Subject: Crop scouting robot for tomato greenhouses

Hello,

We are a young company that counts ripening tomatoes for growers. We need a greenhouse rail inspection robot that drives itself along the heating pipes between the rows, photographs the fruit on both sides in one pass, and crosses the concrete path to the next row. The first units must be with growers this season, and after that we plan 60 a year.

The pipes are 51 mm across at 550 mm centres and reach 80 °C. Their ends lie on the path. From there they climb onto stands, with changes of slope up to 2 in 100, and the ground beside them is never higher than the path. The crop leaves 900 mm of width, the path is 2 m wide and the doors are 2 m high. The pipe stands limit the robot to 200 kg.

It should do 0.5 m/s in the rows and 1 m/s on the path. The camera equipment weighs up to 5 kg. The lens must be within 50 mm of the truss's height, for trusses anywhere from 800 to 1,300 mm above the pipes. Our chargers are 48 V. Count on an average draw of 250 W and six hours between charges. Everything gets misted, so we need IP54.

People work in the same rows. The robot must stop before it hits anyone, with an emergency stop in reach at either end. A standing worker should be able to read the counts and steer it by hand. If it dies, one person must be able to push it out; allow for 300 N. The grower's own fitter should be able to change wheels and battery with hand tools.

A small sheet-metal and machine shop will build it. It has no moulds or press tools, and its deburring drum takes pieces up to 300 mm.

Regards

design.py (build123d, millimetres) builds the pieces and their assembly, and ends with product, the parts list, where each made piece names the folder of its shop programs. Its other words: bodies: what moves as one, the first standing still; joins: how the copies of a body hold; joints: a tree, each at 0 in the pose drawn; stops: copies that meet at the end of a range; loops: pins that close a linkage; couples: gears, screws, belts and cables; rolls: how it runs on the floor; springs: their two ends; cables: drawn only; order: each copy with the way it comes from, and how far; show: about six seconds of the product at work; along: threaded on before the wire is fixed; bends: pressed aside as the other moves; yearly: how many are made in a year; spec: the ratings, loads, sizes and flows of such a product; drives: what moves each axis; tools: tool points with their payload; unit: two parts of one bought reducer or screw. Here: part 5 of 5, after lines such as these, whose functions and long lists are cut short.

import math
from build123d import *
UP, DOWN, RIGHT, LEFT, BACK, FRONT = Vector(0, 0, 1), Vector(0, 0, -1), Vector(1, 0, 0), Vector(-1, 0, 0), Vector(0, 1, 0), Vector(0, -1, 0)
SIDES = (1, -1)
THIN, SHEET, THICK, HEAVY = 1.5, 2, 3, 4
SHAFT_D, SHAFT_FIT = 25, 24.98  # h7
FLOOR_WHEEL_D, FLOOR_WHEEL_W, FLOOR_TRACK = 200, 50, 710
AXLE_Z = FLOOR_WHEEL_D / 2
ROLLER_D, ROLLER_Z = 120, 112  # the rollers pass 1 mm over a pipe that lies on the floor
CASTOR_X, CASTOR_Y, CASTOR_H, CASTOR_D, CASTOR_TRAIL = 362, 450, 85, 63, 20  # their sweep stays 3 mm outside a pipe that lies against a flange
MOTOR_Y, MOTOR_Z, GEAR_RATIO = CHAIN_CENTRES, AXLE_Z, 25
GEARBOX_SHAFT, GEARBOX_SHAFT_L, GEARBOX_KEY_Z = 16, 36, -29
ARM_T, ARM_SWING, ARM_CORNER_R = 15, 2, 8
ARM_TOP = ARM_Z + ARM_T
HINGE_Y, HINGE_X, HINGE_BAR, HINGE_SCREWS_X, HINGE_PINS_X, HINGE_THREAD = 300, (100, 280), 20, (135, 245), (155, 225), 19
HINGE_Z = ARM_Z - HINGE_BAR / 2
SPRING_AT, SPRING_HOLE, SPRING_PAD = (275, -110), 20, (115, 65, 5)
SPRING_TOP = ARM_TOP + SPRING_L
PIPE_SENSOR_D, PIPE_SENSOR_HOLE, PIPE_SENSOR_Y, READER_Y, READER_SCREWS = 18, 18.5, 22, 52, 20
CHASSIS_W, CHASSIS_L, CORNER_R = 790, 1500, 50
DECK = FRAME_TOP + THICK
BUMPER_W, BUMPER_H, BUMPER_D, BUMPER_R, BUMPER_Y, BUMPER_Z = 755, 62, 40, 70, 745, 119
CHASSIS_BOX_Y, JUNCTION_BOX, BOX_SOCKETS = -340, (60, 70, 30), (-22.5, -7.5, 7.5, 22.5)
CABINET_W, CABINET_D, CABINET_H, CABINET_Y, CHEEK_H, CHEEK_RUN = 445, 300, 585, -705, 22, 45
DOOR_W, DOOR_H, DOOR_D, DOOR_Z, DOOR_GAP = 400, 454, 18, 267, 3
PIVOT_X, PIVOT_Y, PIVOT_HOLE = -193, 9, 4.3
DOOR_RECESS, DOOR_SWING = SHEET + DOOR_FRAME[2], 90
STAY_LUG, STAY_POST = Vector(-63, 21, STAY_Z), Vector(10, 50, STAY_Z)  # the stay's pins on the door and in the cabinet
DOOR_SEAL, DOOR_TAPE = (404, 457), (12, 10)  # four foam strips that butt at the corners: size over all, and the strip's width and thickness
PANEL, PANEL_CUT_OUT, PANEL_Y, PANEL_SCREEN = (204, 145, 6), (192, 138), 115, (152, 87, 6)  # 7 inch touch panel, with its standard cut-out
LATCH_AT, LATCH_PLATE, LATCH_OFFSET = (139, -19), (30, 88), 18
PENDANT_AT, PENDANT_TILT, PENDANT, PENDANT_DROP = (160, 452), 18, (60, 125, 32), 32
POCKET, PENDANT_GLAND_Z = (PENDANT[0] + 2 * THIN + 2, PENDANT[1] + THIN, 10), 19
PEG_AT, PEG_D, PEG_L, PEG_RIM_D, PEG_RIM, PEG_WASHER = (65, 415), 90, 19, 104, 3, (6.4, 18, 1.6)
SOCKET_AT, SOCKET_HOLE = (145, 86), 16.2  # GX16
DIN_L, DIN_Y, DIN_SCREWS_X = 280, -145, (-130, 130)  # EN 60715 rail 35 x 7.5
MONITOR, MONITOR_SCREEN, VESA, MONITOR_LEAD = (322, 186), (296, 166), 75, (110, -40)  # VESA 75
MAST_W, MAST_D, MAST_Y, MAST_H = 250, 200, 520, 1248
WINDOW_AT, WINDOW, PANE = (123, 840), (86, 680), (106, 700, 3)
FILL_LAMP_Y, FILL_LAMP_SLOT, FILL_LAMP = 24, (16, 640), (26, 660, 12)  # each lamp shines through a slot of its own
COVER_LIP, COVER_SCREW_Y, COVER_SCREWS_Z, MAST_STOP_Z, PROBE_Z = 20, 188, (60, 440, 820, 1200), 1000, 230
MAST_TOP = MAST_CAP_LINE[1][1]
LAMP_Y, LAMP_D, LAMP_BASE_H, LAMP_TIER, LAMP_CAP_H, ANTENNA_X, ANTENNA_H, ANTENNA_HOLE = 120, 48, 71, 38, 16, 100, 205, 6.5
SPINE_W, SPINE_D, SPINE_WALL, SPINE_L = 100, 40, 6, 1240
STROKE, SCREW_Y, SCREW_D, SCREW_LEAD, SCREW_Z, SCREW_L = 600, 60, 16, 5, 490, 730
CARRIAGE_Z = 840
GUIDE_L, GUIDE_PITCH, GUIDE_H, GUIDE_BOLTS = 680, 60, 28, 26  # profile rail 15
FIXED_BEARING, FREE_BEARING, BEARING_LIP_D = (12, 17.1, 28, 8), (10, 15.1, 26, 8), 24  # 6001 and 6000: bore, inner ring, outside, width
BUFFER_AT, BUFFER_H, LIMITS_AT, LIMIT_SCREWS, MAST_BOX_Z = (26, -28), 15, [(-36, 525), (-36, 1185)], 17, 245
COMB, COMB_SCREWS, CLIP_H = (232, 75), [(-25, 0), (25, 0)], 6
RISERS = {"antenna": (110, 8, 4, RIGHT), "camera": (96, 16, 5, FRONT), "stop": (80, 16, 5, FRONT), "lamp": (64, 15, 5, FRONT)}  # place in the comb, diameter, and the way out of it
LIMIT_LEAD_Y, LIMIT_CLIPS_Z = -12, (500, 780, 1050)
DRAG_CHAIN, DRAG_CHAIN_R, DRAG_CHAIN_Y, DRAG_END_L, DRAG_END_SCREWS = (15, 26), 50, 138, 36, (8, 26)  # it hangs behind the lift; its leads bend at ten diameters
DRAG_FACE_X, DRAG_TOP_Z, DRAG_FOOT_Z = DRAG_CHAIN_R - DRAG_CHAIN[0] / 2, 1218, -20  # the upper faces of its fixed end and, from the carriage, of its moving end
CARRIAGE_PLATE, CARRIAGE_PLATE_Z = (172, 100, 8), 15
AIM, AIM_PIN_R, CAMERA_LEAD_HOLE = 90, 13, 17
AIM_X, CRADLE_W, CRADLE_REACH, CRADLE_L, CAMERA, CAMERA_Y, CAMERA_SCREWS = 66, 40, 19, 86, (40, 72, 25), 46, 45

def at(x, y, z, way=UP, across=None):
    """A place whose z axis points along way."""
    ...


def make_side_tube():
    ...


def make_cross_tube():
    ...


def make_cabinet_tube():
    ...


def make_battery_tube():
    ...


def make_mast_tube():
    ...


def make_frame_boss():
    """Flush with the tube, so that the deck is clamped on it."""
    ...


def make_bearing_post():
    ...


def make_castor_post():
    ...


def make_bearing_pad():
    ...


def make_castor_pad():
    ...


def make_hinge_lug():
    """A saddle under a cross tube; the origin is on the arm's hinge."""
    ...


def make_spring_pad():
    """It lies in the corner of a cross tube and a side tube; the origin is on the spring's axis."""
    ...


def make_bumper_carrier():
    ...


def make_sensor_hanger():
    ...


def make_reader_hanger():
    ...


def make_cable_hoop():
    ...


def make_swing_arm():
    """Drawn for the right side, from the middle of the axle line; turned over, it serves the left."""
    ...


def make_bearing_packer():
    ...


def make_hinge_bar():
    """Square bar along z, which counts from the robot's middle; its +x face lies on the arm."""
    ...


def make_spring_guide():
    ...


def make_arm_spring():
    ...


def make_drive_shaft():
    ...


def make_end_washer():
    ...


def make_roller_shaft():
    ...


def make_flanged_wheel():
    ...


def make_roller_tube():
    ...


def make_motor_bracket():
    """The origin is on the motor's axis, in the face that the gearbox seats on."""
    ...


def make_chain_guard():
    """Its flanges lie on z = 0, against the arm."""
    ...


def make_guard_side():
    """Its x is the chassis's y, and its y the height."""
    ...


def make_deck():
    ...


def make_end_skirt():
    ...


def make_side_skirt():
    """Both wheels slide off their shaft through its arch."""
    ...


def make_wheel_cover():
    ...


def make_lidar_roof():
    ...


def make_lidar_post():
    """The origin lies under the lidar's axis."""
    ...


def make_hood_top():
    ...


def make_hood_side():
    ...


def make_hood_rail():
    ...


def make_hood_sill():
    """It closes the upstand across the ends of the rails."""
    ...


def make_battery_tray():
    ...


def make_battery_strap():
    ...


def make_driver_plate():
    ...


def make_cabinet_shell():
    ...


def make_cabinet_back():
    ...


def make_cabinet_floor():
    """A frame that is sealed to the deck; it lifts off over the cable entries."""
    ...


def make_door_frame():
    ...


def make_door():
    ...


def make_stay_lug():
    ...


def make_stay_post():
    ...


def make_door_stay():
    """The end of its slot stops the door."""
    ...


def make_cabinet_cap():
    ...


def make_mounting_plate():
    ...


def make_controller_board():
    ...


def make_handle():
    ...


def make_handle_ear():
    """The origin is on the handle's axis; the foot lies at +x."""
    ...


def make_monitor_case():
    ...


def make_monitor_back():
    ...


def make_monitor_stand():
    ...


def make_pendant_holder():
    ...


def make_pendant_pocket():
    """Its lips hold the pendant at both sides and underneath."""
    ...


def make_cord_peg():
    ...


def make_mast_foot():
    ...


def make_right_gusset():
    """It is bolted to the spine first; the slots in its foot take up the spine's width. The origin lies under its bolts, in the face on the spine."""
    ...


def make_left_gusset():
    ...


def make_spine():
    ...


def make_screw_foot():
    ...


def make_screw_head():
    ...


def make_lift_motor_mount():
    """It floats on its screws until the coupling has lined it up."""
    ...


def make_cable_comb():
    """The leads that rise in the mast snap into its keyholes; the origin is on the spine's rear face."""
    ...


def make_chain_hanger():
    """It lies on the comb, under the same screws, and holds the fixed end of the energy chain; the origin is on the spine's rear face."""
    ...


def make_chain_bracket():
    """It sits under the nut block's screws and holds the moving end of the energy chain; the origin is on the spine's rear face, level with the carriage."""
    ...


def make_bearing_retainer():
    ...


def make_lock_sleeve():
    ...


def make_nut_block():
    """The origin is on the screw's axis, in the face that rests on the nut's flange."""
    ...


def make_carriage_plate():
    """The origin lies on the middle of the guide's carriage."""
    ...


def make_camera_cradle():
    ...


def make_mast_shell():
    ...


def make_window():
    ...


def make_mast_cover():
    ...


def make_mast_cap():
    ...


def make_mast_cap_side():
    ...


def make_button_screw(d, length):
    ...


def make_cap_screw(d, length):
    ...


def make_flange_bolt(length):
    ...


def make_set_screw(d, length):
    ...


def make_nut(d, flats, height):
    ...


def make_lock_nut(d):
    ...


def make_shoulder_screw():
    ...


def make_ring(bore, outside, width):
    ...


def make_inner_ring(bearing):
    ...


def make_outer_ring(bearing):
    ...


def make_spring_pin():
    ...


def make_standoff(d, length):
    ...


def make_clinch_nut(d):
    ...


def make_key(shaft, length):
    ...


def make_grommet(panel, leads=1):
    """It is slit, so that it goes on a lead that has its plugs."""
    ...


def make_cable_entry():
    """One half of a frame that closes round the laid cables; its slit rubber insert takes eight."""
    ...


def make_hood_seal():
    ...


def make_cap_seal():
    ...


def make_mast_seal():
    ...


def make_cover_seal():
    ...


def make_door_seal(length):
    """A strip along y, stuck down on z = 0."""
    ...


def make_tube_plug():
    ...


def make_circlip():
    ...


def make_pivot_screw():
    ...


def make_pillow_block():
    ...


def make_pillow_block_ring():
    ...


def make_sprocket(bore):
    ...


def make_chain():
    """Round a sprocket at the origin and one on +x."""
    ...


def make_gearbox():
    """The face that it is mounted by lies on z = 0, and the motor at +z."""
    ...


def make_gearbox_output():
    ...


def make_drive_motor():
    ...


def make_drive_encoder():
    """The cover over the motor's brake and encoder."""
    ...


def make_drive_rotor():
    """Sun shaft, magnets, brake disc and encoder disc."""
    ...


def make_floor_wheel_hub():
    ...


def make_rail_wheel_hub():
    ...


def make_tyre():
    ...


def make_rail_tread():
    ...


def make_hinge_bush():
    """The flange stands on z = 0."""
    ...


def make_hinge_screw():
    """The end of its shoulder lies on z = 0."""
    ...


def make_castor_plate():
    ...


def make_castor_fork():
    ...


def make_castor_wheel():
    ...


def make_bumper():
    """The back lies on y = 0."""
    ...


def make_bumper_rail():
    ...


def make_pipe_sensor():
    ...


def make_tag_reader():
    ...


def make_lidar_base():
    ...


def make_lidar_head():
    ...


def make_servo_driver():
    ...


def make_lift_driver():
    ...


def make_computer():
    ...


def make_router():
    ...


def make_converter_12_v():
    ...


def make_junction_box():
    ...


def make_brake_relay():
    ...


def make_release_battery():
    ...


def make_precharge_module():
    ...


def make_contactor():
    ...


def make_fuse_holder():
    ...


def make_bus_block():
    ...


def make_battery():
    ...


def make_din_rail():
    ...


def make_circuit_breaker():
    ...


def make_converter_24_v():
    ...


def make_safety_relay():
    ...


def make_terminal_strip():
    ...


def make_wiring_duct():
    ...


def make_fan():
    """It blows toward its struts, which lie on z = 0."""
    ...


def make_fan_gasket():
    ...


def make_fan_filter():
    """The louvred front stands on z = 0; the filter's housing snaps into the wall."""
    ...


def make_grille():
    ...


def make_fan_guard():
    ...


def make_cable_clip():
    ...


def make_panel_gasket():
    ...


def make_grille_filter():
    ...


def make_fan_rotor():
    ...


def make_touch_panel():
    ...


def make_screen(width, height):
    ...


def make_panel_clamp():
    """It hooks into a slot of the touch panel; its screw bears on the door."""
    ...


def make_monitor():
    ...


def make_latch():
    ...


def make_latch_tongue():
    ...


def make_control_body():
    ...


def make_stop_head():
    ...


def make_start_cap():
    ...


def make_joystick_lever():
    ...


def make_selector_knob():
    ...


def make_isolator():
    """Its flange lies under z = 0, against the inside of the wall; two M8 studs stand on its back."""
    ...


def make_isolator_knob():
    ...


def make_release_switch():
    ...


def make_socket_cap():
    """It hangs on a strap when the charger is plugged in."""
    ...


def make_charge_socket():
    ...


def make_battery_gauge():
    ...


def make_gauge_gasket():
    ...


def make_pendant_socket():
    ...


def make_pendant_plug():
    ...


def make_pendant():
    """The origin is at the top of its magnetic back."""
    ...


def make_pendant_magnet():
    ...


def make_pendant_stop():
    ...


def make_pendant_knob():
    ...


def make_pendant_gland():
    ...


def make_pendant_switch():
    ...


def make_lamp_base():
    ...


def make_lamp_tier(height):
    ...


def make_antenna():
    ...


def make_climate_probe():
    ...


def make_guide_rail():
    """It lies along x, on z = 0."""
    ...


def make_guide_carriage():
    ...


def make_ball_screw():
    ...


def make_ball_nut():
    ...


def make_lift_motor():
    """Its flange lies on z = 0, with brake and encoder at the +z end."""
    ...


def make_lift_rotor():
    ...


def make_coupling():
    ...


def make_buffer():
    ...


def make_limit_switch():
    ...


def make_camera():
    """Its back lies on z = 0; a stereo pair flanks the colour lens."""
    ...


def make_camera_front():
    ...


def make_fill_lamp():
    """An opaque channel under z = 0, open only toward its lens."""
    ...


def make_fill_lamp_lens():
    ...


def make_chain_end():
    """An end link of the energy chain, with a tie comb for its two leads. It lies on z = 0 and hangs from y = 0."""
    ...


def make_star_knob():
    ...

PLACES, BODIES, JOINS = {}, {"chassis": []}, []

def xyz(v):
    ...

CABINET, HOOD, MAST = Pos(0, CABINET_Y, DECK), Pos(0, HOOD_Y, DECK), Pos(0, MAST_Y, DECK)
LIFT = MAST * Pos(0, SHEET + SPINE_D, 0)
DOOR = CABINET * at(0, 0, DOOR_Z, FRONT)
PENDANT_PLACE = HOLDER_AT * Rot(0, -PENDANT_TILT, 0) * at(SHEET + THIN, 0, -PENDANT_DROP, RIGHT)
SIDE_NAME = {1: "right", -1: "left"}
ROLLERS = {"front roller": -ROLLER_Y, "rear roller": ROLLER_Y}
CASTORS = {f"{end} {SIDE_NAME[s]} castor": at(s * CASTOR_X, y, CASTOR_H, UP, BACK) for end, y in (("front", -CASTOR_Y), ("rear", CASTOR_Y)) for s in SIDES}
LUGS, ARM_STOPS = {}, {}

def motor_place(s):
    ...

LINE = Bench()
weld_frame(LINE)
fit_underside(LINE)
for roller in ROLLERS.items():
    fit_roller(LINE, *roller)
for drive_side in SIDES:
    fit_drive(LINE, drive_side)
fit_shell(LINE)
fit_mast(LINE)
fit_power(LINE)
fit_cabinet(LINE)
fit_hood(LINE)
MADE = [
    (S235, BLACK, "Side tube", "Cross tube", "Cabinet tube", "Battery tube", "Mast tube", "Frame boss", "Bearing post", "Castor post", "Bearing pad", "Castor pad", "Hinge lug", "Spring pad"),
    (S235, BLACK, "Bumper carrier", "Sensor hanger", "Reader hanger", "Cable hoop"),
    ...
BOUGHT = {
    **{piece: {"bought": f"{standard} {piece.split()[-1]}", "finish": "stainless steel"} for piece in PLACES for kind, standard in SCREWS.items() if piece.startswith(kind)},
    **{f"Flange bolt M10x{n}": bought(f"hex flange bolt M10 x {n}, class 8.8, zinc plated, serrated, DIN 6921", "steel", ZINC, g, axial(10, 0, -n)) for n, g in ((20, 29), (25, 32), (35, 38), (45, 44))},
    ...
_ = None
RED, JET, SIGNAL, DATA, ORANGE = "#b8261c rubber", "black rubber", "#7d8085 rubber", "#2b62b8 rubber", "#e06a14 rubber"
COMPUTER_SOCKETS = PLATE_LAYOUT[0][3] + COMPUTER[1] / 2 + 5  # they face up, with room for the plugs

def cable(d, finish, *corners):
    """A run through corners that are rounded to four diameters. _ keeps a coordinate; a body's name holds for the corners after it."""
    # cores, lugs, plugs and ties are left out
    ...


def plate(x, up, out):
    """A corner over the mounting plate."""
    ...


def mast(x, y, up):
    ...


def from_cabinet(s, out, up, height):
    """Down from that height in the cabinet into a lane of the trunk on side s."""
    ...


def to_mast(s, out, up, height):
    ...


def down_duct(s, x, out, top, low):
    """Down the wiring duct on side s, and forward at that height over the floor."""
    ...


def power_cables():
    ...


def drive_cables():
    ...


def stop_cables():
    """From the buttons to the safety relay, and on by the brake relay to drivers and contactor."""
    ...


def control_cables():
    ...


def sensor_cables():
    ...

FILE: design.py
def mast_cables():
    y, top, bottom, (a, b, c, d) = LIFT.position.Y + JUNCTION_BOX[2] / 2, MAST_BOX_Z + JUNCTION_BOX[1] / 2 + 5, MAST_BOX_Z - JUNCTION_BOX[1] / 2 - 5, BOX_SOCKETS
    riser = lambda name, s, up: mast(s * RISERS[name][0], LIFT.position.Y + RISERS[name][1], up)
    rear, lens = MAST_Y + MAST_D, LIFT.position.Y + GUIDE_H + CARRIAGE_PLATE[2] + CAMERA_Y
    runs = [
        cable(7, SIGNAL, plate(61, DIN_Y - 28, 20), (_, _, 335), (20, -545, _), *from_cabinet(-1, -15, -15, 335), *to_mast(-1, -15, -15, 100), mast(c, y, 160), mast(_, _, bottom)),
        cable(5, SIGNAL, mast(c, y, top), mast(_, _, 320), riser("lamp", 1, 320), mast(_, _, 1275), (0, MAST_Y + LAMP_Y, _), mast(_, _, MAST_TOP - 16)),
        cable(5, SIGNAL, mast(d, y, top), mast(_, _, 305), riser("stop", 1, 305), mast(_, _, 1285), (0, rear - 30, _), mast(_, _, MAST_STOP_Z + 10.5)),
        cable(5, SIGNAL, mast(b, y, bottom), mast(_, _, 175), (-30, 640, _), mast(0, rear - 45, _), mast(_, _, PROBE_Z), (_, rear - 16, _)),
        cable(4, JET, mast(b, y, top), mast(_, _, 315), (-62, _, _), mast(_, _, LIMITS_AT[0][1]), (LIMITS_AT[0][0] - 9, _, _)),
        cable(4, JET, mast(a, y, top), mast(_, _, 305), (-70, _, _), mast(_, _, 350), mast(-SPINE_W / 2 - CLIP_H, LIFT.position.Y + LIMIT_LEAD_Y, 430), mast(_, _, 1090), mast(-70, y, 1145),
              mast(_, _, LIMITS_AT[1][1]), (LIMITS_AT[1][0] - 9, _, _)),
    ]
    for s, socket, level, antenna, antenna_level, lamp in ((1, -98, 268, 128, 200, d), (-1, -122, 245, 100, 236, a)):
        runs.append(cable(4, JET, mast(lamp, y, bottom), mast(_, _, 190), (s * 75, y + 10, _), mast(_, _, 240), mast(s * (MAST_W / 2 - SHEET - FILL_LAMP[2] / 2), MAST_Y + FILL_LAMP_Y, 300),
                          mast(_, _, WINDOW_AT[1] - FILL_LAMP[1] / 2)))
        runs.append(cable(4, JET, plate(antenna, 175, 14), plate(_, antenna_level, _), *down_duct(s, 178 if s < 0 else 164, 16, antenna_level, 40), *from_cabinet(s, 15, -5, _), *to_mast(s, 15, -5, 90),
                          mast(s * 40, _, 160), riser("antenna", s, 300), mast(_, _, 1260), mast(s * ANTENNA_X, MAST_Y + LAMP_Y, 1290), mast(_, _, MAST_TOP - 12)))
        lane, fixed, moving = LIFT.position.Y + DRAG_CHAIN_Y + s * 6, DRAG_TOP_Z - DRAG_END_L, CARRIAGE_Z + DRAG_FOOT_Z - DRAG_END_L
        runs.append(cable(5, DATA, plate(socket, COMPUTER_SOCKETS, 27.5), plate(_, level, _), *down_duct(s, 176, 27.5, level, 56), *from_cabinet(s, 5, -5, _), *to_mast(s, 5, -5, 110),
                          mast(s * 36, _, 175), riser("camera", s, 340), mast(_, _, 1262 - 4 * s), (DRAG_CHAIN_R, lane, _), mast(_, _, fixed)))
        runs.append(cable(DRAG_CHAIN[0], JET, mast(DRAG_CHAIN_R, lane, fixed), "carriage", mast(_, _, moving - STROKE / 4 - DRAG_CHAIN_R - 10), (-DRAG_CHAIN_R, _, _), mast(_, _, moving)))
        across = [mast(_, _, CARRIAGE_Z + 8), (_, lens + 18, _), (35, _, _), mast(58, lens, CARRIAGE_Z)] if s > 0 else [mast(_, _, CARRIAGE_Z), (_, lens, _)]
        runs.append(cable(5, DATA, "carriage", mast(-DRAG_CHAIN_R, lane, moving), *across, SIDE_NAME[s] + " camera", (s * (AIM_X + CRADLE_REACH), _, _)))
    return runs


def pendant_cord():
    """Plain at both ends; the coiled part between is slung over the peg."""
    gland, wall_x, peg_y, peg_z = PENDANT_PLACE * at(0, -PENDANT[1], PENDANT_GLAND_Z, FRONT), CABINET_W / 2, CABINET_Y + PEG_AT[0], DECK + PEG_AT[1]
    sling, x = PEG_D / 2 + 7, wall_x + 8
    coil_start, coil_end = Vector(269, -542, 469), Vector(323, -690, 447)
    return [
        cable(7, JET, (gland * Pos(0, 0, 22)).position, (gland * Pos(0, 0, 48)).position, (280, -546, 505), coil_start),
        cable(14, JET, coil_start, (241, -528, 381), (250, -535, 305), (276, -640, 305), (272, -605, 420), (250, peg_y + sling, 520), (x, _, 610), (_, _, peg_z + sling), (_, peg_y - sling, _), (_, _, 630),
              (252, _, 540), (279, _, 484), coil_end),
        cable(5, JET, coil_end, (328, -680, 434), (319, -640, 390), (300, CABINET_Y + SOCKET_AT[0], DECK + SOCKET_AT[1]), (wall_x + 36, _, _)),
    ]


def copies(piece, shape):
    return [place * shape for place in PLACES[piece]]


if __name__ == "__main__":
    assembly = Compound(children=[
        *copies("Side tube", make_side_tube()),  # Side tube
        *copies("Cabinet tube", make_cabinet_tube()),  # Cabinet tube
        *copies("Cross tube", make_cross_tube()),  # Cross tube
        *copies("Battery tube", make_battery_tube()),  # Battery tube
        *copies("Mast tube", make_mast_tube()),  # Mast tube
        *copies("Frame boss", make_frame_boss()),  # Frame boss
        *copies("Bearing post", make_bearing_post()),  # Bearing post
        *copies("Bearing pad", make_bearing_pad()),  # Bearing pad
        *copies("Castor post", make_castor_post()),  # Castor post
        *copies("Castor pad", make_castor_pad()),  # Castor pad
        *copies("Hinge lug", make_hinge_lug()),  # Hinge lug
        *copies("Spring pad", make_spring_pad()),  # Spring pad
        *copies("Bumper carrier", make_bumper_carrier()),  # Bumper carrier
        *copies("Sensor hanger", make_sensor_hanger()),  # Sensor hanger
        *copies("Reader hanger", make_reader_hanger()),  # Reader hanger
        *copies("Cable hoop", make_cable_hoop()),  # Cable hoop
        *copies("Roller shaft", make_roller_shaft()),  # Roller shaft
        *copies("Flanged wheel", make_flanged_wheel()),  # Flanged wheel
        *copies("Roller tube", make_roller_tube()),  # Roller tube
        *copies("Drive shaft", make_drive_shaft()),  # Drive shaft
        *copies("Swing arm", make_swing_arm()),  # Swing arm
        *copies("Hinge bar", make_hinge_bar()),  # Hinge bar
        *copies("Bearing packer", make_bearing_packer()),  # Bearing packer
        *copies("Spring guide", make_spring_guide()),  # Spring guide
        *copies("Arm spring", make_arm_spring()),  # Arm spring
        *copies("End washer", make_end_washer()),  # End washer
        *copies("Motor bracket", make_motor_bracket()),  # Motor bracket
        *copies("Deck", make_deck()),  # Deck
        *copies("Side skirt", make_side_skirt()),  # Side skirt
        *copies("End skirt", make_end_skirt()),  # End skirt
        *copies("Hood rail", make_hood_rail()),  # Hood rail
        *copies("Hood sill", make_hood_sill()),  # Hood sill
        *copies("Wheel cover", make_wheel_cover()),  # Wheel cover
        *copies("Lidar post", make_lidar_post()),  # Lidar post
        *copies("Lidar roof", make_lidar_roof()),  # Lidar roof
        *copies("Chain guard", make_chain_guard()),  # Chain guard
        *copies("Guard side", make_guard_side()),  # Guard side
        *copies("Mast foot", make_mast_foot()),  # Mast foot
        *copies("Right gusset", make_right_gusset()),  # Right gusset
        *copies("Left gusset", make_left_gusset()),  # Left gusset
        *copies("Spine", make_spine()),  # Spine
        *copies("Carriage plate", make_carriage_plate()),  # Carriage plate
        *copies("Screw foot", make_screw_foot()),  # Screw foot
        *copies("Bearing retainer", make_bearing_retainer()),  # Bearing retainer
        *copies("Lock sleeve", make_lock_sleeve()),  # Lock sleeve
        *copies("Nut block", make_nut_block()),  # Nut block
        *copies("Screw head", make_screw_head()),  # Screw head
        *copies("Cable comb", make_cable_comb()),  # Cable comb
        *copies("Chain hanger", make_chain_hanger()),  # Chain hanger
        *copies("Chain bracket", make_chain_bracket()),  # Chain bracket
        *copies("Lift motor mount", make_lift_motor_mount()),  # Lift motor mount
        *copies("Camera cradle", make_camera_cradle()),  # Camera cradle
        *copies("Mast shell", make_mast_shell()),  # Mast shell
        *copies("Window", make_window()),  # Window
        *copies("Mast cover", make_mast_cover()),  # Mast cover
        *copies("Mast cap", make_mast_cap()),  # Mast cap
        *copies("Mast cap side", make_mast_cap_side()),  # Mast cap side
        *copies("Driver plate", make_driver_plate()),  # Driver plate
        *copies("Battery tray", make_battery_tray()),  # Battery tray
        *copies("Battery strap", make_battery_strap()),  # Battery strap
        *copies("Cabinet shell", make_cabinet_shell()),  # Cabinet shell
        *copies("Door frame", make_door_frame()),  # Door frame
        *copies("Cabinet floor", make_cabinet_floor()),  # Cabinet floor
        *copies("Cabinet back", make_cabinet_back()),  # Cabinet back
        *copies("Stay post", make_stay_post()),  # Stay post
        *copies("Handle", make_handle()),  # Handle
        *copies("Handle ear", make_handle_ear()),  # Handle ear
        *copies("Mounting plate", make_mounting_plate()),  # Mounting plate
        *copies("Controller board", make_controller_board()),  # Controller board
        *copies("Door", make_door()),  # Door
        *copies("Stay lug", make_stay_lug()),  # Stay lug
        *copies("Door stay", make_door_stay()),  # Door stay
        *copies("Monitor back", make_monitor_back()),  # Monitor back
        *copies("Monitor stand", make_monitor_stand()),  # Monitor stand
        *copies("Monitor case", make_monitor_case()),  # Monitor case
        *copies("Cabinet cap", make_cabinet_cap()),  # Cabinet cap
        *copies("Pendant holder", make_pendant_holder()),  # Pendant holder
        *copies("Pendant pocket", make_pendant_pocket()),  # Pendant pocket
        *copies("Cord peg", make_cord_peg()),  # Cord peg
        *copies("Hood top", make_hood_top()),  # Hood top
        *copies("Hood side", make_hood_side()),  # Hood side
        *copies("Tube plug", make_tube_plug()),  # Tube plug
        *copies("Bumper", make_bumper()),  # Bumper
        *copies("Bumper rail", make_bumper_rail()),  # Bumper rail
        *copies("Pipe sensor", make_pipe_sensor()),  # Pipe sensor
        *copies("Sensor nut", make_nut(PIPE_SENSOR_D, 24, 4)),  # Sensor nut
        *copies("Tag reader", make_tag_reader()),  # Tag reader
        *copies("Castor plate", make_castor_plate()),  # Castor plate
        *copies("Castor fork", make_castor_fork()),  # Castor fork
        *copies("Castor wheel", make_castor_wheel()),  # Castor wheel
        *copies("Rail wheel hub", make_rail_wheel_hub()),  # Rail wheel hub
        *copies("Rail tread", make_rail_tread()),  # Rail tread
        *copies("Floor wheel hub", make_floor_wheel_hub()),  # Floor wheel hub
        *copies("Tyre", make_tyre()),  # Tyre
        *copies("Hinge bush", make_hinge_bush()),  # Hinge bush
        *copies("Hinge screw", make_hinge_screw()),  # Hinge screw
        *copies("Pillow block", make_pillow_block()),  # Pillow block
        *copies("Pillow block ring", make_pillow_block_ring()),  # Pillow block ring
        *copies("Wheel sprocket", make_sprocket(SHAFT_D)),  # Wheel sprocket

        *copies("Gearbox", make_gearbox()),  # Gearbox
        *copies("Gearbox output", make_gearbox_output()),  # Gearbox output
        *copies("Drive motor", make_drive_motor()),  # Drive motor
        *copies("Drive rotor", make_drive_rotor()),  # Drive rotor
        *copies("Drive encoder", make_drive_encoder()),  # Drive encoder
        *copies("Motor sprocket", make_sprocket(GEARBOX_SHAFT)),  # Motor sprocket
        *copies("Chain", make_chain()),  # Chain
        *copies("Cable entry", make_cable_entry()),  # Cable entry
        *copies("Lidar grommet", make_grommet(THICK, 2)),  # Lidar grommet
        *copies("Lidar base", make_lidar_base()),  # Lidar base
        *copies("Lidar head", make_lidar_head()),  # Lidar head
        *copies("Post grommet", make_grommet(HEAVY, 2)),  # Post grommet
        *copies("Junction box", make_junction_box()),  # Junction box
        *copies("Cable clip", make_cable_clip()),  # Cable clip
        *copies("Guide rail", make_guide_rail()),  # Guide rail
        *copies("Guide carriage", make_guide_carriage()),  # Guide carriage
        *copies("Limit switch", make_limit_switch()),  # Limit switch
        *copies("Stop pin", make_spring_pin()),  # Stop pin
        *copies("Locating pin", make_spring_pin()),  # Locating pin
        *copies("Chain end", make_chain_end()),  # Chain end
        *copies("Fill lamp", make_fill_lamp()),  # Fill lamp
        *copies("Fill lamp lens", make_fill_lamp_lens()),  # Fill lamp lens
        *copies("Fixed bearing inner ring", make_inner_ring(FIXED_BEARING)),  # Fixed bearing inner ring
        *copies("Fixed bearing outer ring", make_outer_ring(FIXED_BEARING)),  # Fixed bearing outer ring
        *copies("Buffer", make_buffer()),  # Buffer
        *copies("Ball screw", make_ball_screw()),  # Ball screw
        *copies("Ball nut", make_ball_nut()),  # Ball nut
        *copies("Screw lock nut", make_nut(12, 18, 6)),  # Screw lock nut
        *copies("Free bearing inner ring", make_inner_ring(FREE_BEARING)),  # Free bearing inner ring
        *copies("Free bearing outer ring", make_outer_ring(FREE_BEARING)),  # Free bearing outer ring
        *copies("Circlip", make_circlip()),  # Circlip
        *copies("Lift motor", make_lift_motor()),  # Lift motor
        *copies("Lift rotor", make_lift_rotor()),  # Lift rotor
        *copies("Coupling", make_coupling()),  # Coupling
        *copies("Camera", make_camera()),  # Camera
        *copies("Camera front", make_camera_front()),  # Camera front
        *copies("Aim knob", make_star_knob()),  # Aim knob
        *copies("Stop button", make_control_body()),  # Stop button
        *copies("Stop button head", make_stop_head()),  # Stop button head
        *copies("Ring nut", make_nut(22, 27, 6)),  # Ring nut
        *copies("Climate probe", make_climate_probe()),  # Climate probe
        *copies("Lamp base", make_lamp_base()),  # Lamp base
        *copies("Lamp green tier", make_lamp_tier(LAMP_TIER)),  # Lamp green tier
        *copies("Lamp red tier", make_lamp_tier(LAMP_TIER)),  # Lamp red tier
        *copies("Lamp buzzer", make_lamp_tier(LAMP_CAP_H)),  # Lamp buzzer
        *copies("Antenna", make_antenna()),  # Antenna
        *copies("Antenna nut", make_nut(6.35, 8, 2)),  # Antenna nut
        *copies("Servo driver", make_servo_driver()),  # Servo driver
        *copies("Lift driver", make_lift_driver()),  # Lift driver
        *copies("Contactor", make_contactor()),  # Contactor
        *copies("Main fuse", make_fuse_holder()),  # Main fuse
        *copies("Charge fuse", make_fuse_holder()),  # Charge fuse
        *copies("Precharge module", make_precharge_module()),  # Precharge module
        *copies("Brake relay", make_brake_relay()),  # Brake relay
        *copies("Release battery", make_release_battery()),  # Release battery
        *copies("Bus block", make_bus_block()),  # Bus block
        *copies("Battery", make_battery()),  # Battery
        *copies("Fan filter", make_fan_filter()),  # Fan filter
        *copies("Fan gasket", make_fan_gasket()),  # Fan gasket
        *copies("Fan", make_fan()),  # Fan
        *copies("Fan rotor", make_fan_rotor()),  # Fan rotor
        *copies("Fan guard", make_fan_guard()),  # Fan guard
        *copies("Computer", make_computer()),  # Computer
        *copies("Router", make_router()),  # Router
        *copies("Converter 12 V", make_converter_12_v()),  # Converter 12 V
        *copies("DIN rail", make_din_rail()),  # DIN rail
        *copies("Wiring duct", make_wiring_duct()),  # Wiring duct
        *copies("Circuit breaker", make_circuit_breaker()),  # Circuit breaker
        *copies("Converter 24 V", make_converter_24_v()),  # Converter 24 V
        *copies("Safety relay", make_safety_relay()),  # Safety relay
        *copies("Terminal strip", make_terminal_strip()),  # Terminal strip
        *copies("Isolator", make_isolator()),  # Isolator
        *copies("Isolator knob", make_isolator_knob()),  # Isolator knob
        *copies("Charge socket", make_charge_socket()),  # Charge socket
        *copies("Charge socket cap", make_socket_cap()),  # Charge socket cap
        *copies("Brake release switch", make_release_switch()),  # Brake release switch
        *copies("Pendant socket", make_pendant_socket()),  # Pendant socket
        *copies("Socket nut", make_nut(16, 18, 2)),  # Socket nut
        *copies("Shoulder screw", make_shoulder_screw()),  # Shoulder screw
        *copies("Panel gasket", make_panel_gasket()),  # Panel gasket
        *copies("Touch panel", make_touch_panel()),  # Touch panel
        *copies("Touch screen", make_screen(*PANEL_SCREEN[:2])),  # Touch screen
        *copies("Panel clamp", make_panel_clamp()),  # Panel clamp
        *copies("Latch", make_latch()),  # Latch
        *copies("Door washer", make_ring(4.3, 9, 1)),  # Door washer
        *copies("Pivot screw", make_pivot_screw()),  # Pivot screw
        *copies("Latch tongue", make_latch_tongue()),  # Latch tongue
        *copies("Monitor", make_monitor()),  # Monitor
        *copies("Monitor screen", make_screen(*MONITOR_SCREEN)),  # Monitor screen
        *copies("Cap grommet", make_grommet(SHEET)),  # Cap grommet
        *copies("Monitor grommet", make_grommet(THIN)),  # Monitor grommet
        *copies("Start button", make_control_body()),  # Start button
        *copies("Start button cap", make_start_cap()),  # Start button cap
        *copies("Joystick", make_control_body()),  # Joystick
        *copies("Joystick lever", make_joystick_lever()),  # Joystick lever
        *copies("Mode selector", make_control_body()),  # Mode selector
        *copies("Mode selector knob", make_selector_knob()),  # Mode selector knob
        *copies("Battery gauge", make_battery_gauge()),  # Battery gauge
        *copies("Gauge gasket", make_gauge_gasket()),  # Gauge gasket
        *copies("Peg washer", make_ring(*PEG_WASHER)),  # Peg washer
        *copies("Pendant", make_pendant()),  # Pendant
        *copies("Pendant stop", make_pendant_stop()),  # Pendant stop
        *copies("Pendant knob", make_pendant_knob()),  # Pendant knob
        *copies("Pendant gland", make_pendant_gland()),  # Pendant gland
        *copies("Pendant switch", make_pendant_switch()),  # Pendant switch
        *copies("Pendant magnet", make_pendant_magnet()),  # Pendant magnet
        *copies("Pendant plug", make_pendant_plug()),  # Pendant plug
        *copies("Grille filter", make_grille_filter()),  # Grille filter
        *copies("Grille", make_grille()),  # Grille
        *copies("Hood seal", make_hood_seal()),  # Hood seal
        *copies("Cover seal", make_cover_seal()),  # Cover seal
        *copies("Cap seal", make_cap_seal()),  # Cap seal
        *copies("Mast seal", make_mast_seal()),  # Mast seal
        *copies("Door side seal", make_door_seal(DOOR_SEAL[1])),  # Door side seal
        *copies("Door cross seal", make_door_seal(DOOR_SEAL[0] - 2 * DOOR_TAPE[0])),  # Door cross seal
        *copies("Button screw M3x8", make_button_screw(3, 8)),  # Button screw M3x8
        *copies("Button screw M4x10", make_button_screw(4, 10)),  # Button screw M4x10
        *copies("Button screw M4x12", make_button_screw(4, 12)),  # Button screw M4x12
        *copies("Button screw M4x20", make_button_screw(4, 20)),  # Button screw M4x20
        *copies("Button screw M4x8", make_button_screw(4, 8)),  # Button screw M4x8
        *copies("Button screw M5x10", make_button_screw(5, 10)),  # Button screw M5x10
        *copies("Button screw M5x12", make_button_screw(5, 12)),  # Button screw M5x12
        *copies("Button screw M5x8", make_button_screw(5, 8)),  # Button screw M5x8
        *copies("Button screw M6x12", make_button_screw(6, 12)),  # Button screw M6x12
        *copies("Button screw M6x30", make_button_screw(6, 30)),  # Button screw M6x30
        *copies("Cap screw M4x12", make_cap_screw(4, 12)),  # Cap screw M4x12
        *copies("Cap screw M4x16", make_cap_screw(4, 16)),  # Cap screw M4x16
        *copies("Cap screw M4x20", make_cap_screw(4, 20)),  # Cap screw M4x20
        *copies("Cap screw M5x16", make_cap_screw(5, 16)),  # Cap screw M5x16
        *copies("Cap screw M5x20", make_cap_screw(5, 20)),  # Cap screw M5x20
        *copies("Cap screw M5x60", make_cap_screw(5, 60)),  # Cap screw M5x60
        *copies("Cap screw M6x16", make_cap_screw(6, 16)),  # Cap screw M6x16
        *copies("Cap screw M8x120", make_cap_screw(8, 120)),  # Cap screw M8x120
        *copies("Cap screw M8x20", make_cap_screw(8, 20)),  # Cap screw M8x20
        *copies("Cap screw M8x30", make_cap_screw(8, 30)),  # Cap screw M8x30
        *copies("Clinch nut M4", make_clinch_nut(4)),  # Clinch nut M4
        *copies("Clinch nut M5", make_clinch_nut(5)),  # Clinch nut M5
        *copies("Clinch nut M6", make_clinch_nut(6)),  # Clinch nut M6
        *copies("Flange bolt M10x20", make_flange_bolt(20)),  # Flange bolt M10x20
        *copies("Flange bolt M10x25", make_flange_bolt(25)),  # Flange bolt M10x25
        *copies("Flange bolt M10x35", make_flange_bolt(35)),  # Flange bolt M10x35
        *copies("Flange bolt M10x45", make_flange_bolt(45)),  # Flange bolt M10x45
        *copies("Key 5x5x25", make_key(GEARBOX_SHAFT, 25)),  # Key 5x5x25
        *copies("Key 8x7x20", make_key(SHAFT_D, 20)),  # Key 8x7x20
        *copies("Key 8x7x25", make_key(SHAFT_D, 25)),  # Key 8x7x25
        *copies("Key 8x7x40", make_key(SHAFT_D, 40)),  # Key 8x7x40
        *copies("Lock nut M6", make_lock_nut(6)),  # Lock nut M6
        *copies("Lock nut M8", make_lock_nut(8)),  # Lock nut M8
        *copies("Set screw M4x8", make_set_screw(4, 8)),  # Set screw M4x8
        *copies("Set screw M6x10", make_set_screw(6, 10)),  # Set screw M6x10
        *copies("Set screw M6x6", make_set_screw(6, 6)),  # Set screw M6x6
        *copies("Standoff M3x12", make_standoff(3, 12)),  # Standoff M3x12
        *copies("Standoff M6x12", make_standoff(6, 12)),  # Standoff M6x12
    ])


def hinge(name, on, at, axis, **words):
    return {"name": name, "type": "hinge", "on": on, "moves": name, "at": xyz(at), "axis": xyz(axis), **words}


AIM_Y = LIFT.position.Y + GUIDE_H + CARRIAGE_PLATE[2]
STAY_AT = [(CABINET * Pos(pin)).position for pin in (STAY_LUG, STAY_POST)]
OVERRUN = 10  # the lift's switches trip 20 mm before its buffers, and the controller stops it 10 mm before them

product = {
    "name": "Greenhouse pipe-rail inspection robot",
    "yearly": 60,
    "pieces": {**{piece: {"folder": piece.lower().replace(" ", "_"), "material": material, "finish": finish} for material, finish, *pieces in MADE for piece in pieces}, **BOUGHT},
    "bodies": BODIES,
    "joins": JOINS,
    "joints": [
        *[hinge(f"{side} arm", "chassis", (s * sum(HINGE_X) / 2, HINGE_Y, HINGE_Z), LEFT, range=[-ARM_SWING, ARM_SWING], holds_by="load") for s, side in SIDE_NAME.items()],
        *[hinge(f"{side} drive", f"{side} arm", (s * FLOOR_TRACK / 2, 0, AXLE_Z), LEFT) for s, side in SIDE_NAME.items()],
        *[hinge(f"{side} {part}", f"{side} arm", motor_place(s).position, LEFT) for s, side in SIDE_NAME.items() for part in ("pinion", "rotor")],
        *[hinge(name, "chassis", (0, y, ROLLER_Z), LEFT) for name, y in ROLLERS.items()],
        *[hinge(name, "chassis", place.position, UP) for name, place in CASTORS.items()],
        *[hinge(name + " wheel", name, place.position + Vector(0, -CASTOR_TRAIL, CASTOR_D / 2 - CASTOR_H), LEFT) for name, place in CASTORS.items()],
        {"name": "lift", "type": "slide", "on": "chassis", "moves": "carriage", "at": xyz((LIFT * Pos(0, GUIDE_H, CARRIAGE_Z)).position), "axis": xyz(UP), "range": [-STROKE / 2, STROKE / 2]},
        hinge("lift screw", "chassis", (LIFT * Pos(0, SCREW_Y, SCREW_Z)).position, UP),
        *[hinge(f"{side} camera", "carriage", (s * AIM_X, AIM_Y, DECK + CARRIAGE_Z), FRONT * s, range=[-AIM, AIM], holds_by=[f"Aim knob-{k}", f"Camera cradle-{k}"]) for k, (s, side) in enumerate(SIDE_NAME.items(), 1)],
        hinge("door", "chassis", (PIVOT_X, CABINET_Y + PIVOT_Y, DECK + DOOR_Z), DOWN, range=[0, DOOR_SWING], after={"latch": 90}, holds_by="hand"),
        hinge("door stay", "door", STAY_AT[0], UP),
        hinge("latch", "door", (DOOR * Pos(*LATCH_AT)).position, BACK, range=[0, 90], holds_by=["Latch tongue-1", "Latch-1"]),
    ],
    "springs": [{"copy": f"Arm spring-{k}", "from": [f"{side} arm", [s * SPRING_AT[0], SPRING_AT[1], ARM_TOP]], "to": ["chassis", [s * SPRING_AT[0], SPRING_AT[1], SPRING_TOP]]}
                for k, (s, side) in enumerate(SIDE_NAME.items(), 1)],
    "stops": [
        *[{"joint": f"{side} arm", "at": angle, "between": [f"Swing arm-{k}", stop]} for k, (s, side) in enumerate(SIDE_NAME.items(), 1) for angle, stop in ARM_STOPS[s].items()],
        {"joint": "lift", "at": -STROKE / 2, "between": ["Carriage plate-1", "Buffer-1"]},
        {"joint": "lift", "at": STROKE / 2, "between": ["Carriage plate-1", "Buffer-2"]},
        *[{"joint": f"{side} camera", "at": s * AIM, "between": [f"Camera cradle-{k}", f"Stop pin-{3 - k}"]} for k, side in enumerate(SIDE_NAME.values(), 1) for s in SIDES],
        {"joint": "door", "at": DOOR_SWING, "between": ["Door stay-1", "Shoulder screw-2"]},
    ],
    "loops": [{"between": ["door stay", "chassis"], "type": "slot", "at": xyz(STAY_AT[1]), "axis": xyz(UP), "along": xyz((STAY_POST - STAY_LUG).normalized())}],
    "bends": [[f"Door {part} seal-{k}", "Door-1"] for part in ("side", "cross") for k in (1, 2)],
    "couples": [
        *[{"follows": f"{side} pinion", "drive": f"{side} drive", "between": [f"Motor sprocket-{k}", f"Wheel sprocket-{k}"], "belt": f"Chain-{k}"} for k, side in enumerate(SIDE_NAME.values(), 1)],
        *[{"follows": f"{side} rotor", "drive": f"{side} pinion", "ratio": GEAR_RATIO, "between": [f"Drive rotor-{k}", f"Gearbox output-{k}"], "unit": True} for k, side in enumerate(SIDE_NAME.values(), 1)],
        {"follows": "lift screw", "drive": "lift", "ratio": -360 / SCREW_LEAD, "between": ["Ball screw-1", "Ball nut-1"], "unit": True},
    ],
    "drives": [
        # 1.27 N m x 25 x 0.85 at 120 rpm: 0.63 m/s on the pipes, 1.26 m/s on the floor
        *[{"joint": f"{side} drive", "by": [f"Drive motor-{k}", f"Drive rotor-{k}"], "rated": 27, "peak": 60, "speed": 720, "brake": True} for k, side in enumerate(SIDE_NAME.values(), 1)],
        # 0.32 N m x 2 pi x 0.85 / 5 mm at 1200 rpm
        {"joint": "lift", "by": ["Lift motor-1", "Lift rotor-1"], "rated": 340, "peak": 900, "speed": 100, "brake": True},
    ],
    "tools": [{"on": "Carriage plate-1", "at": [0, AIM_Y + CAMERA_Y, DECK + CARRIAGE_Z], "payload_kg": 5}],
    "rolls": {"along": [0, 1, 0], "wheels": [*[[f"{side} drive", f"Tyre-{k}"] for k, side in enumerate(SIDE_NAME.values(), 1)], *[[name + " wheel", f"Castor wheel-{k}"] for k, name in enumerate(CASTORS, 1)]]},
    # 48 V: battery (40 Ah, 80 A) > 60 A fuse > isolator > contactor, bridged by the precharge module > fused bus block > two servo drivers (15 A, 2.5 mm2) and the lift driver (5 A, 1 mm2); main leads 10 mm2
    # 48 V control: isolator > 10 A breaker > both converters. Charging: capped socket > 25 A fuse > the battery's own port (20 A); the plug's pilot contact opens the stop circuit
    # 24 V 5 A: controller board, safety relay, brake relay and brakes, contactor coil, touch panel, pendant, fans, junction boxes (lidars, lamps, probe, tag reader, switches)
    # 12 V 10 A: computer (which feeds the monitor by USB and both cameras by PoE) and router (data of both lidars)
    # Each of the three motors: power and brake in one lead (orange) and the encoder in another (grey), both from its driver
    # Stop circuit, two channels: buttons on cap, pendant and mast, release switch and charge pilot in series; both bumper strips and both lidars on inputs of their own > safety relay > brake relay
    # The brake relay takes torque off all three drivers, cuts the brakes' 24 V and drops the contactor; its contacts and the contactor's mirror contact are fed back, and only the start button's second contact resets it
    # Brake release: the switch holds the stop circuit open and feeds both travel brakes from the release battery, so a dead robot rolls by its handle
    # CAN: lift driver (terminated) - servo drivers - board - terminal strip - pendant - tag reader (terminated). RS-485: touch panel - board - terminal strip - climate probe
    # Board inputs: cap controls; pipe sensors and lift limits by the junction boxes. Board outputs: tower lamp, buzzer, fill lamps' trigger and battery gauge
    "cables": power_cables() + drive_cables() + stop_cables() + control_cables() + sensor_cables() + mast_cables() + pendant_cord(),
    "order": LINE.steps,
    "show": [
        {"move": {"roll": 600, "lift": OVERRUN - STROKE / 2}, "seconds": 1.5},
        {"move": {"lift": STROKE / 2 - OVERRUN}, "seconds": 3},
        {"move": {"roll": 1200, "lift": 0}, "seconds": 1.5},
    ],
    "spec": {
        "grams": 180000,
        "size": [CHASSIS_W + 2 * SHEET, 2 * (BUMPER_Y + BUMPER_D), DECK + MAST_TOP + ANTENNA_H],
        "volts": 48, "watts": 250, "ip": 54, "run_hours": 6,
        "loads": [{"on": "Handle-1", "newtons": 300, "way": [0, 1, 0]}],
    },
}
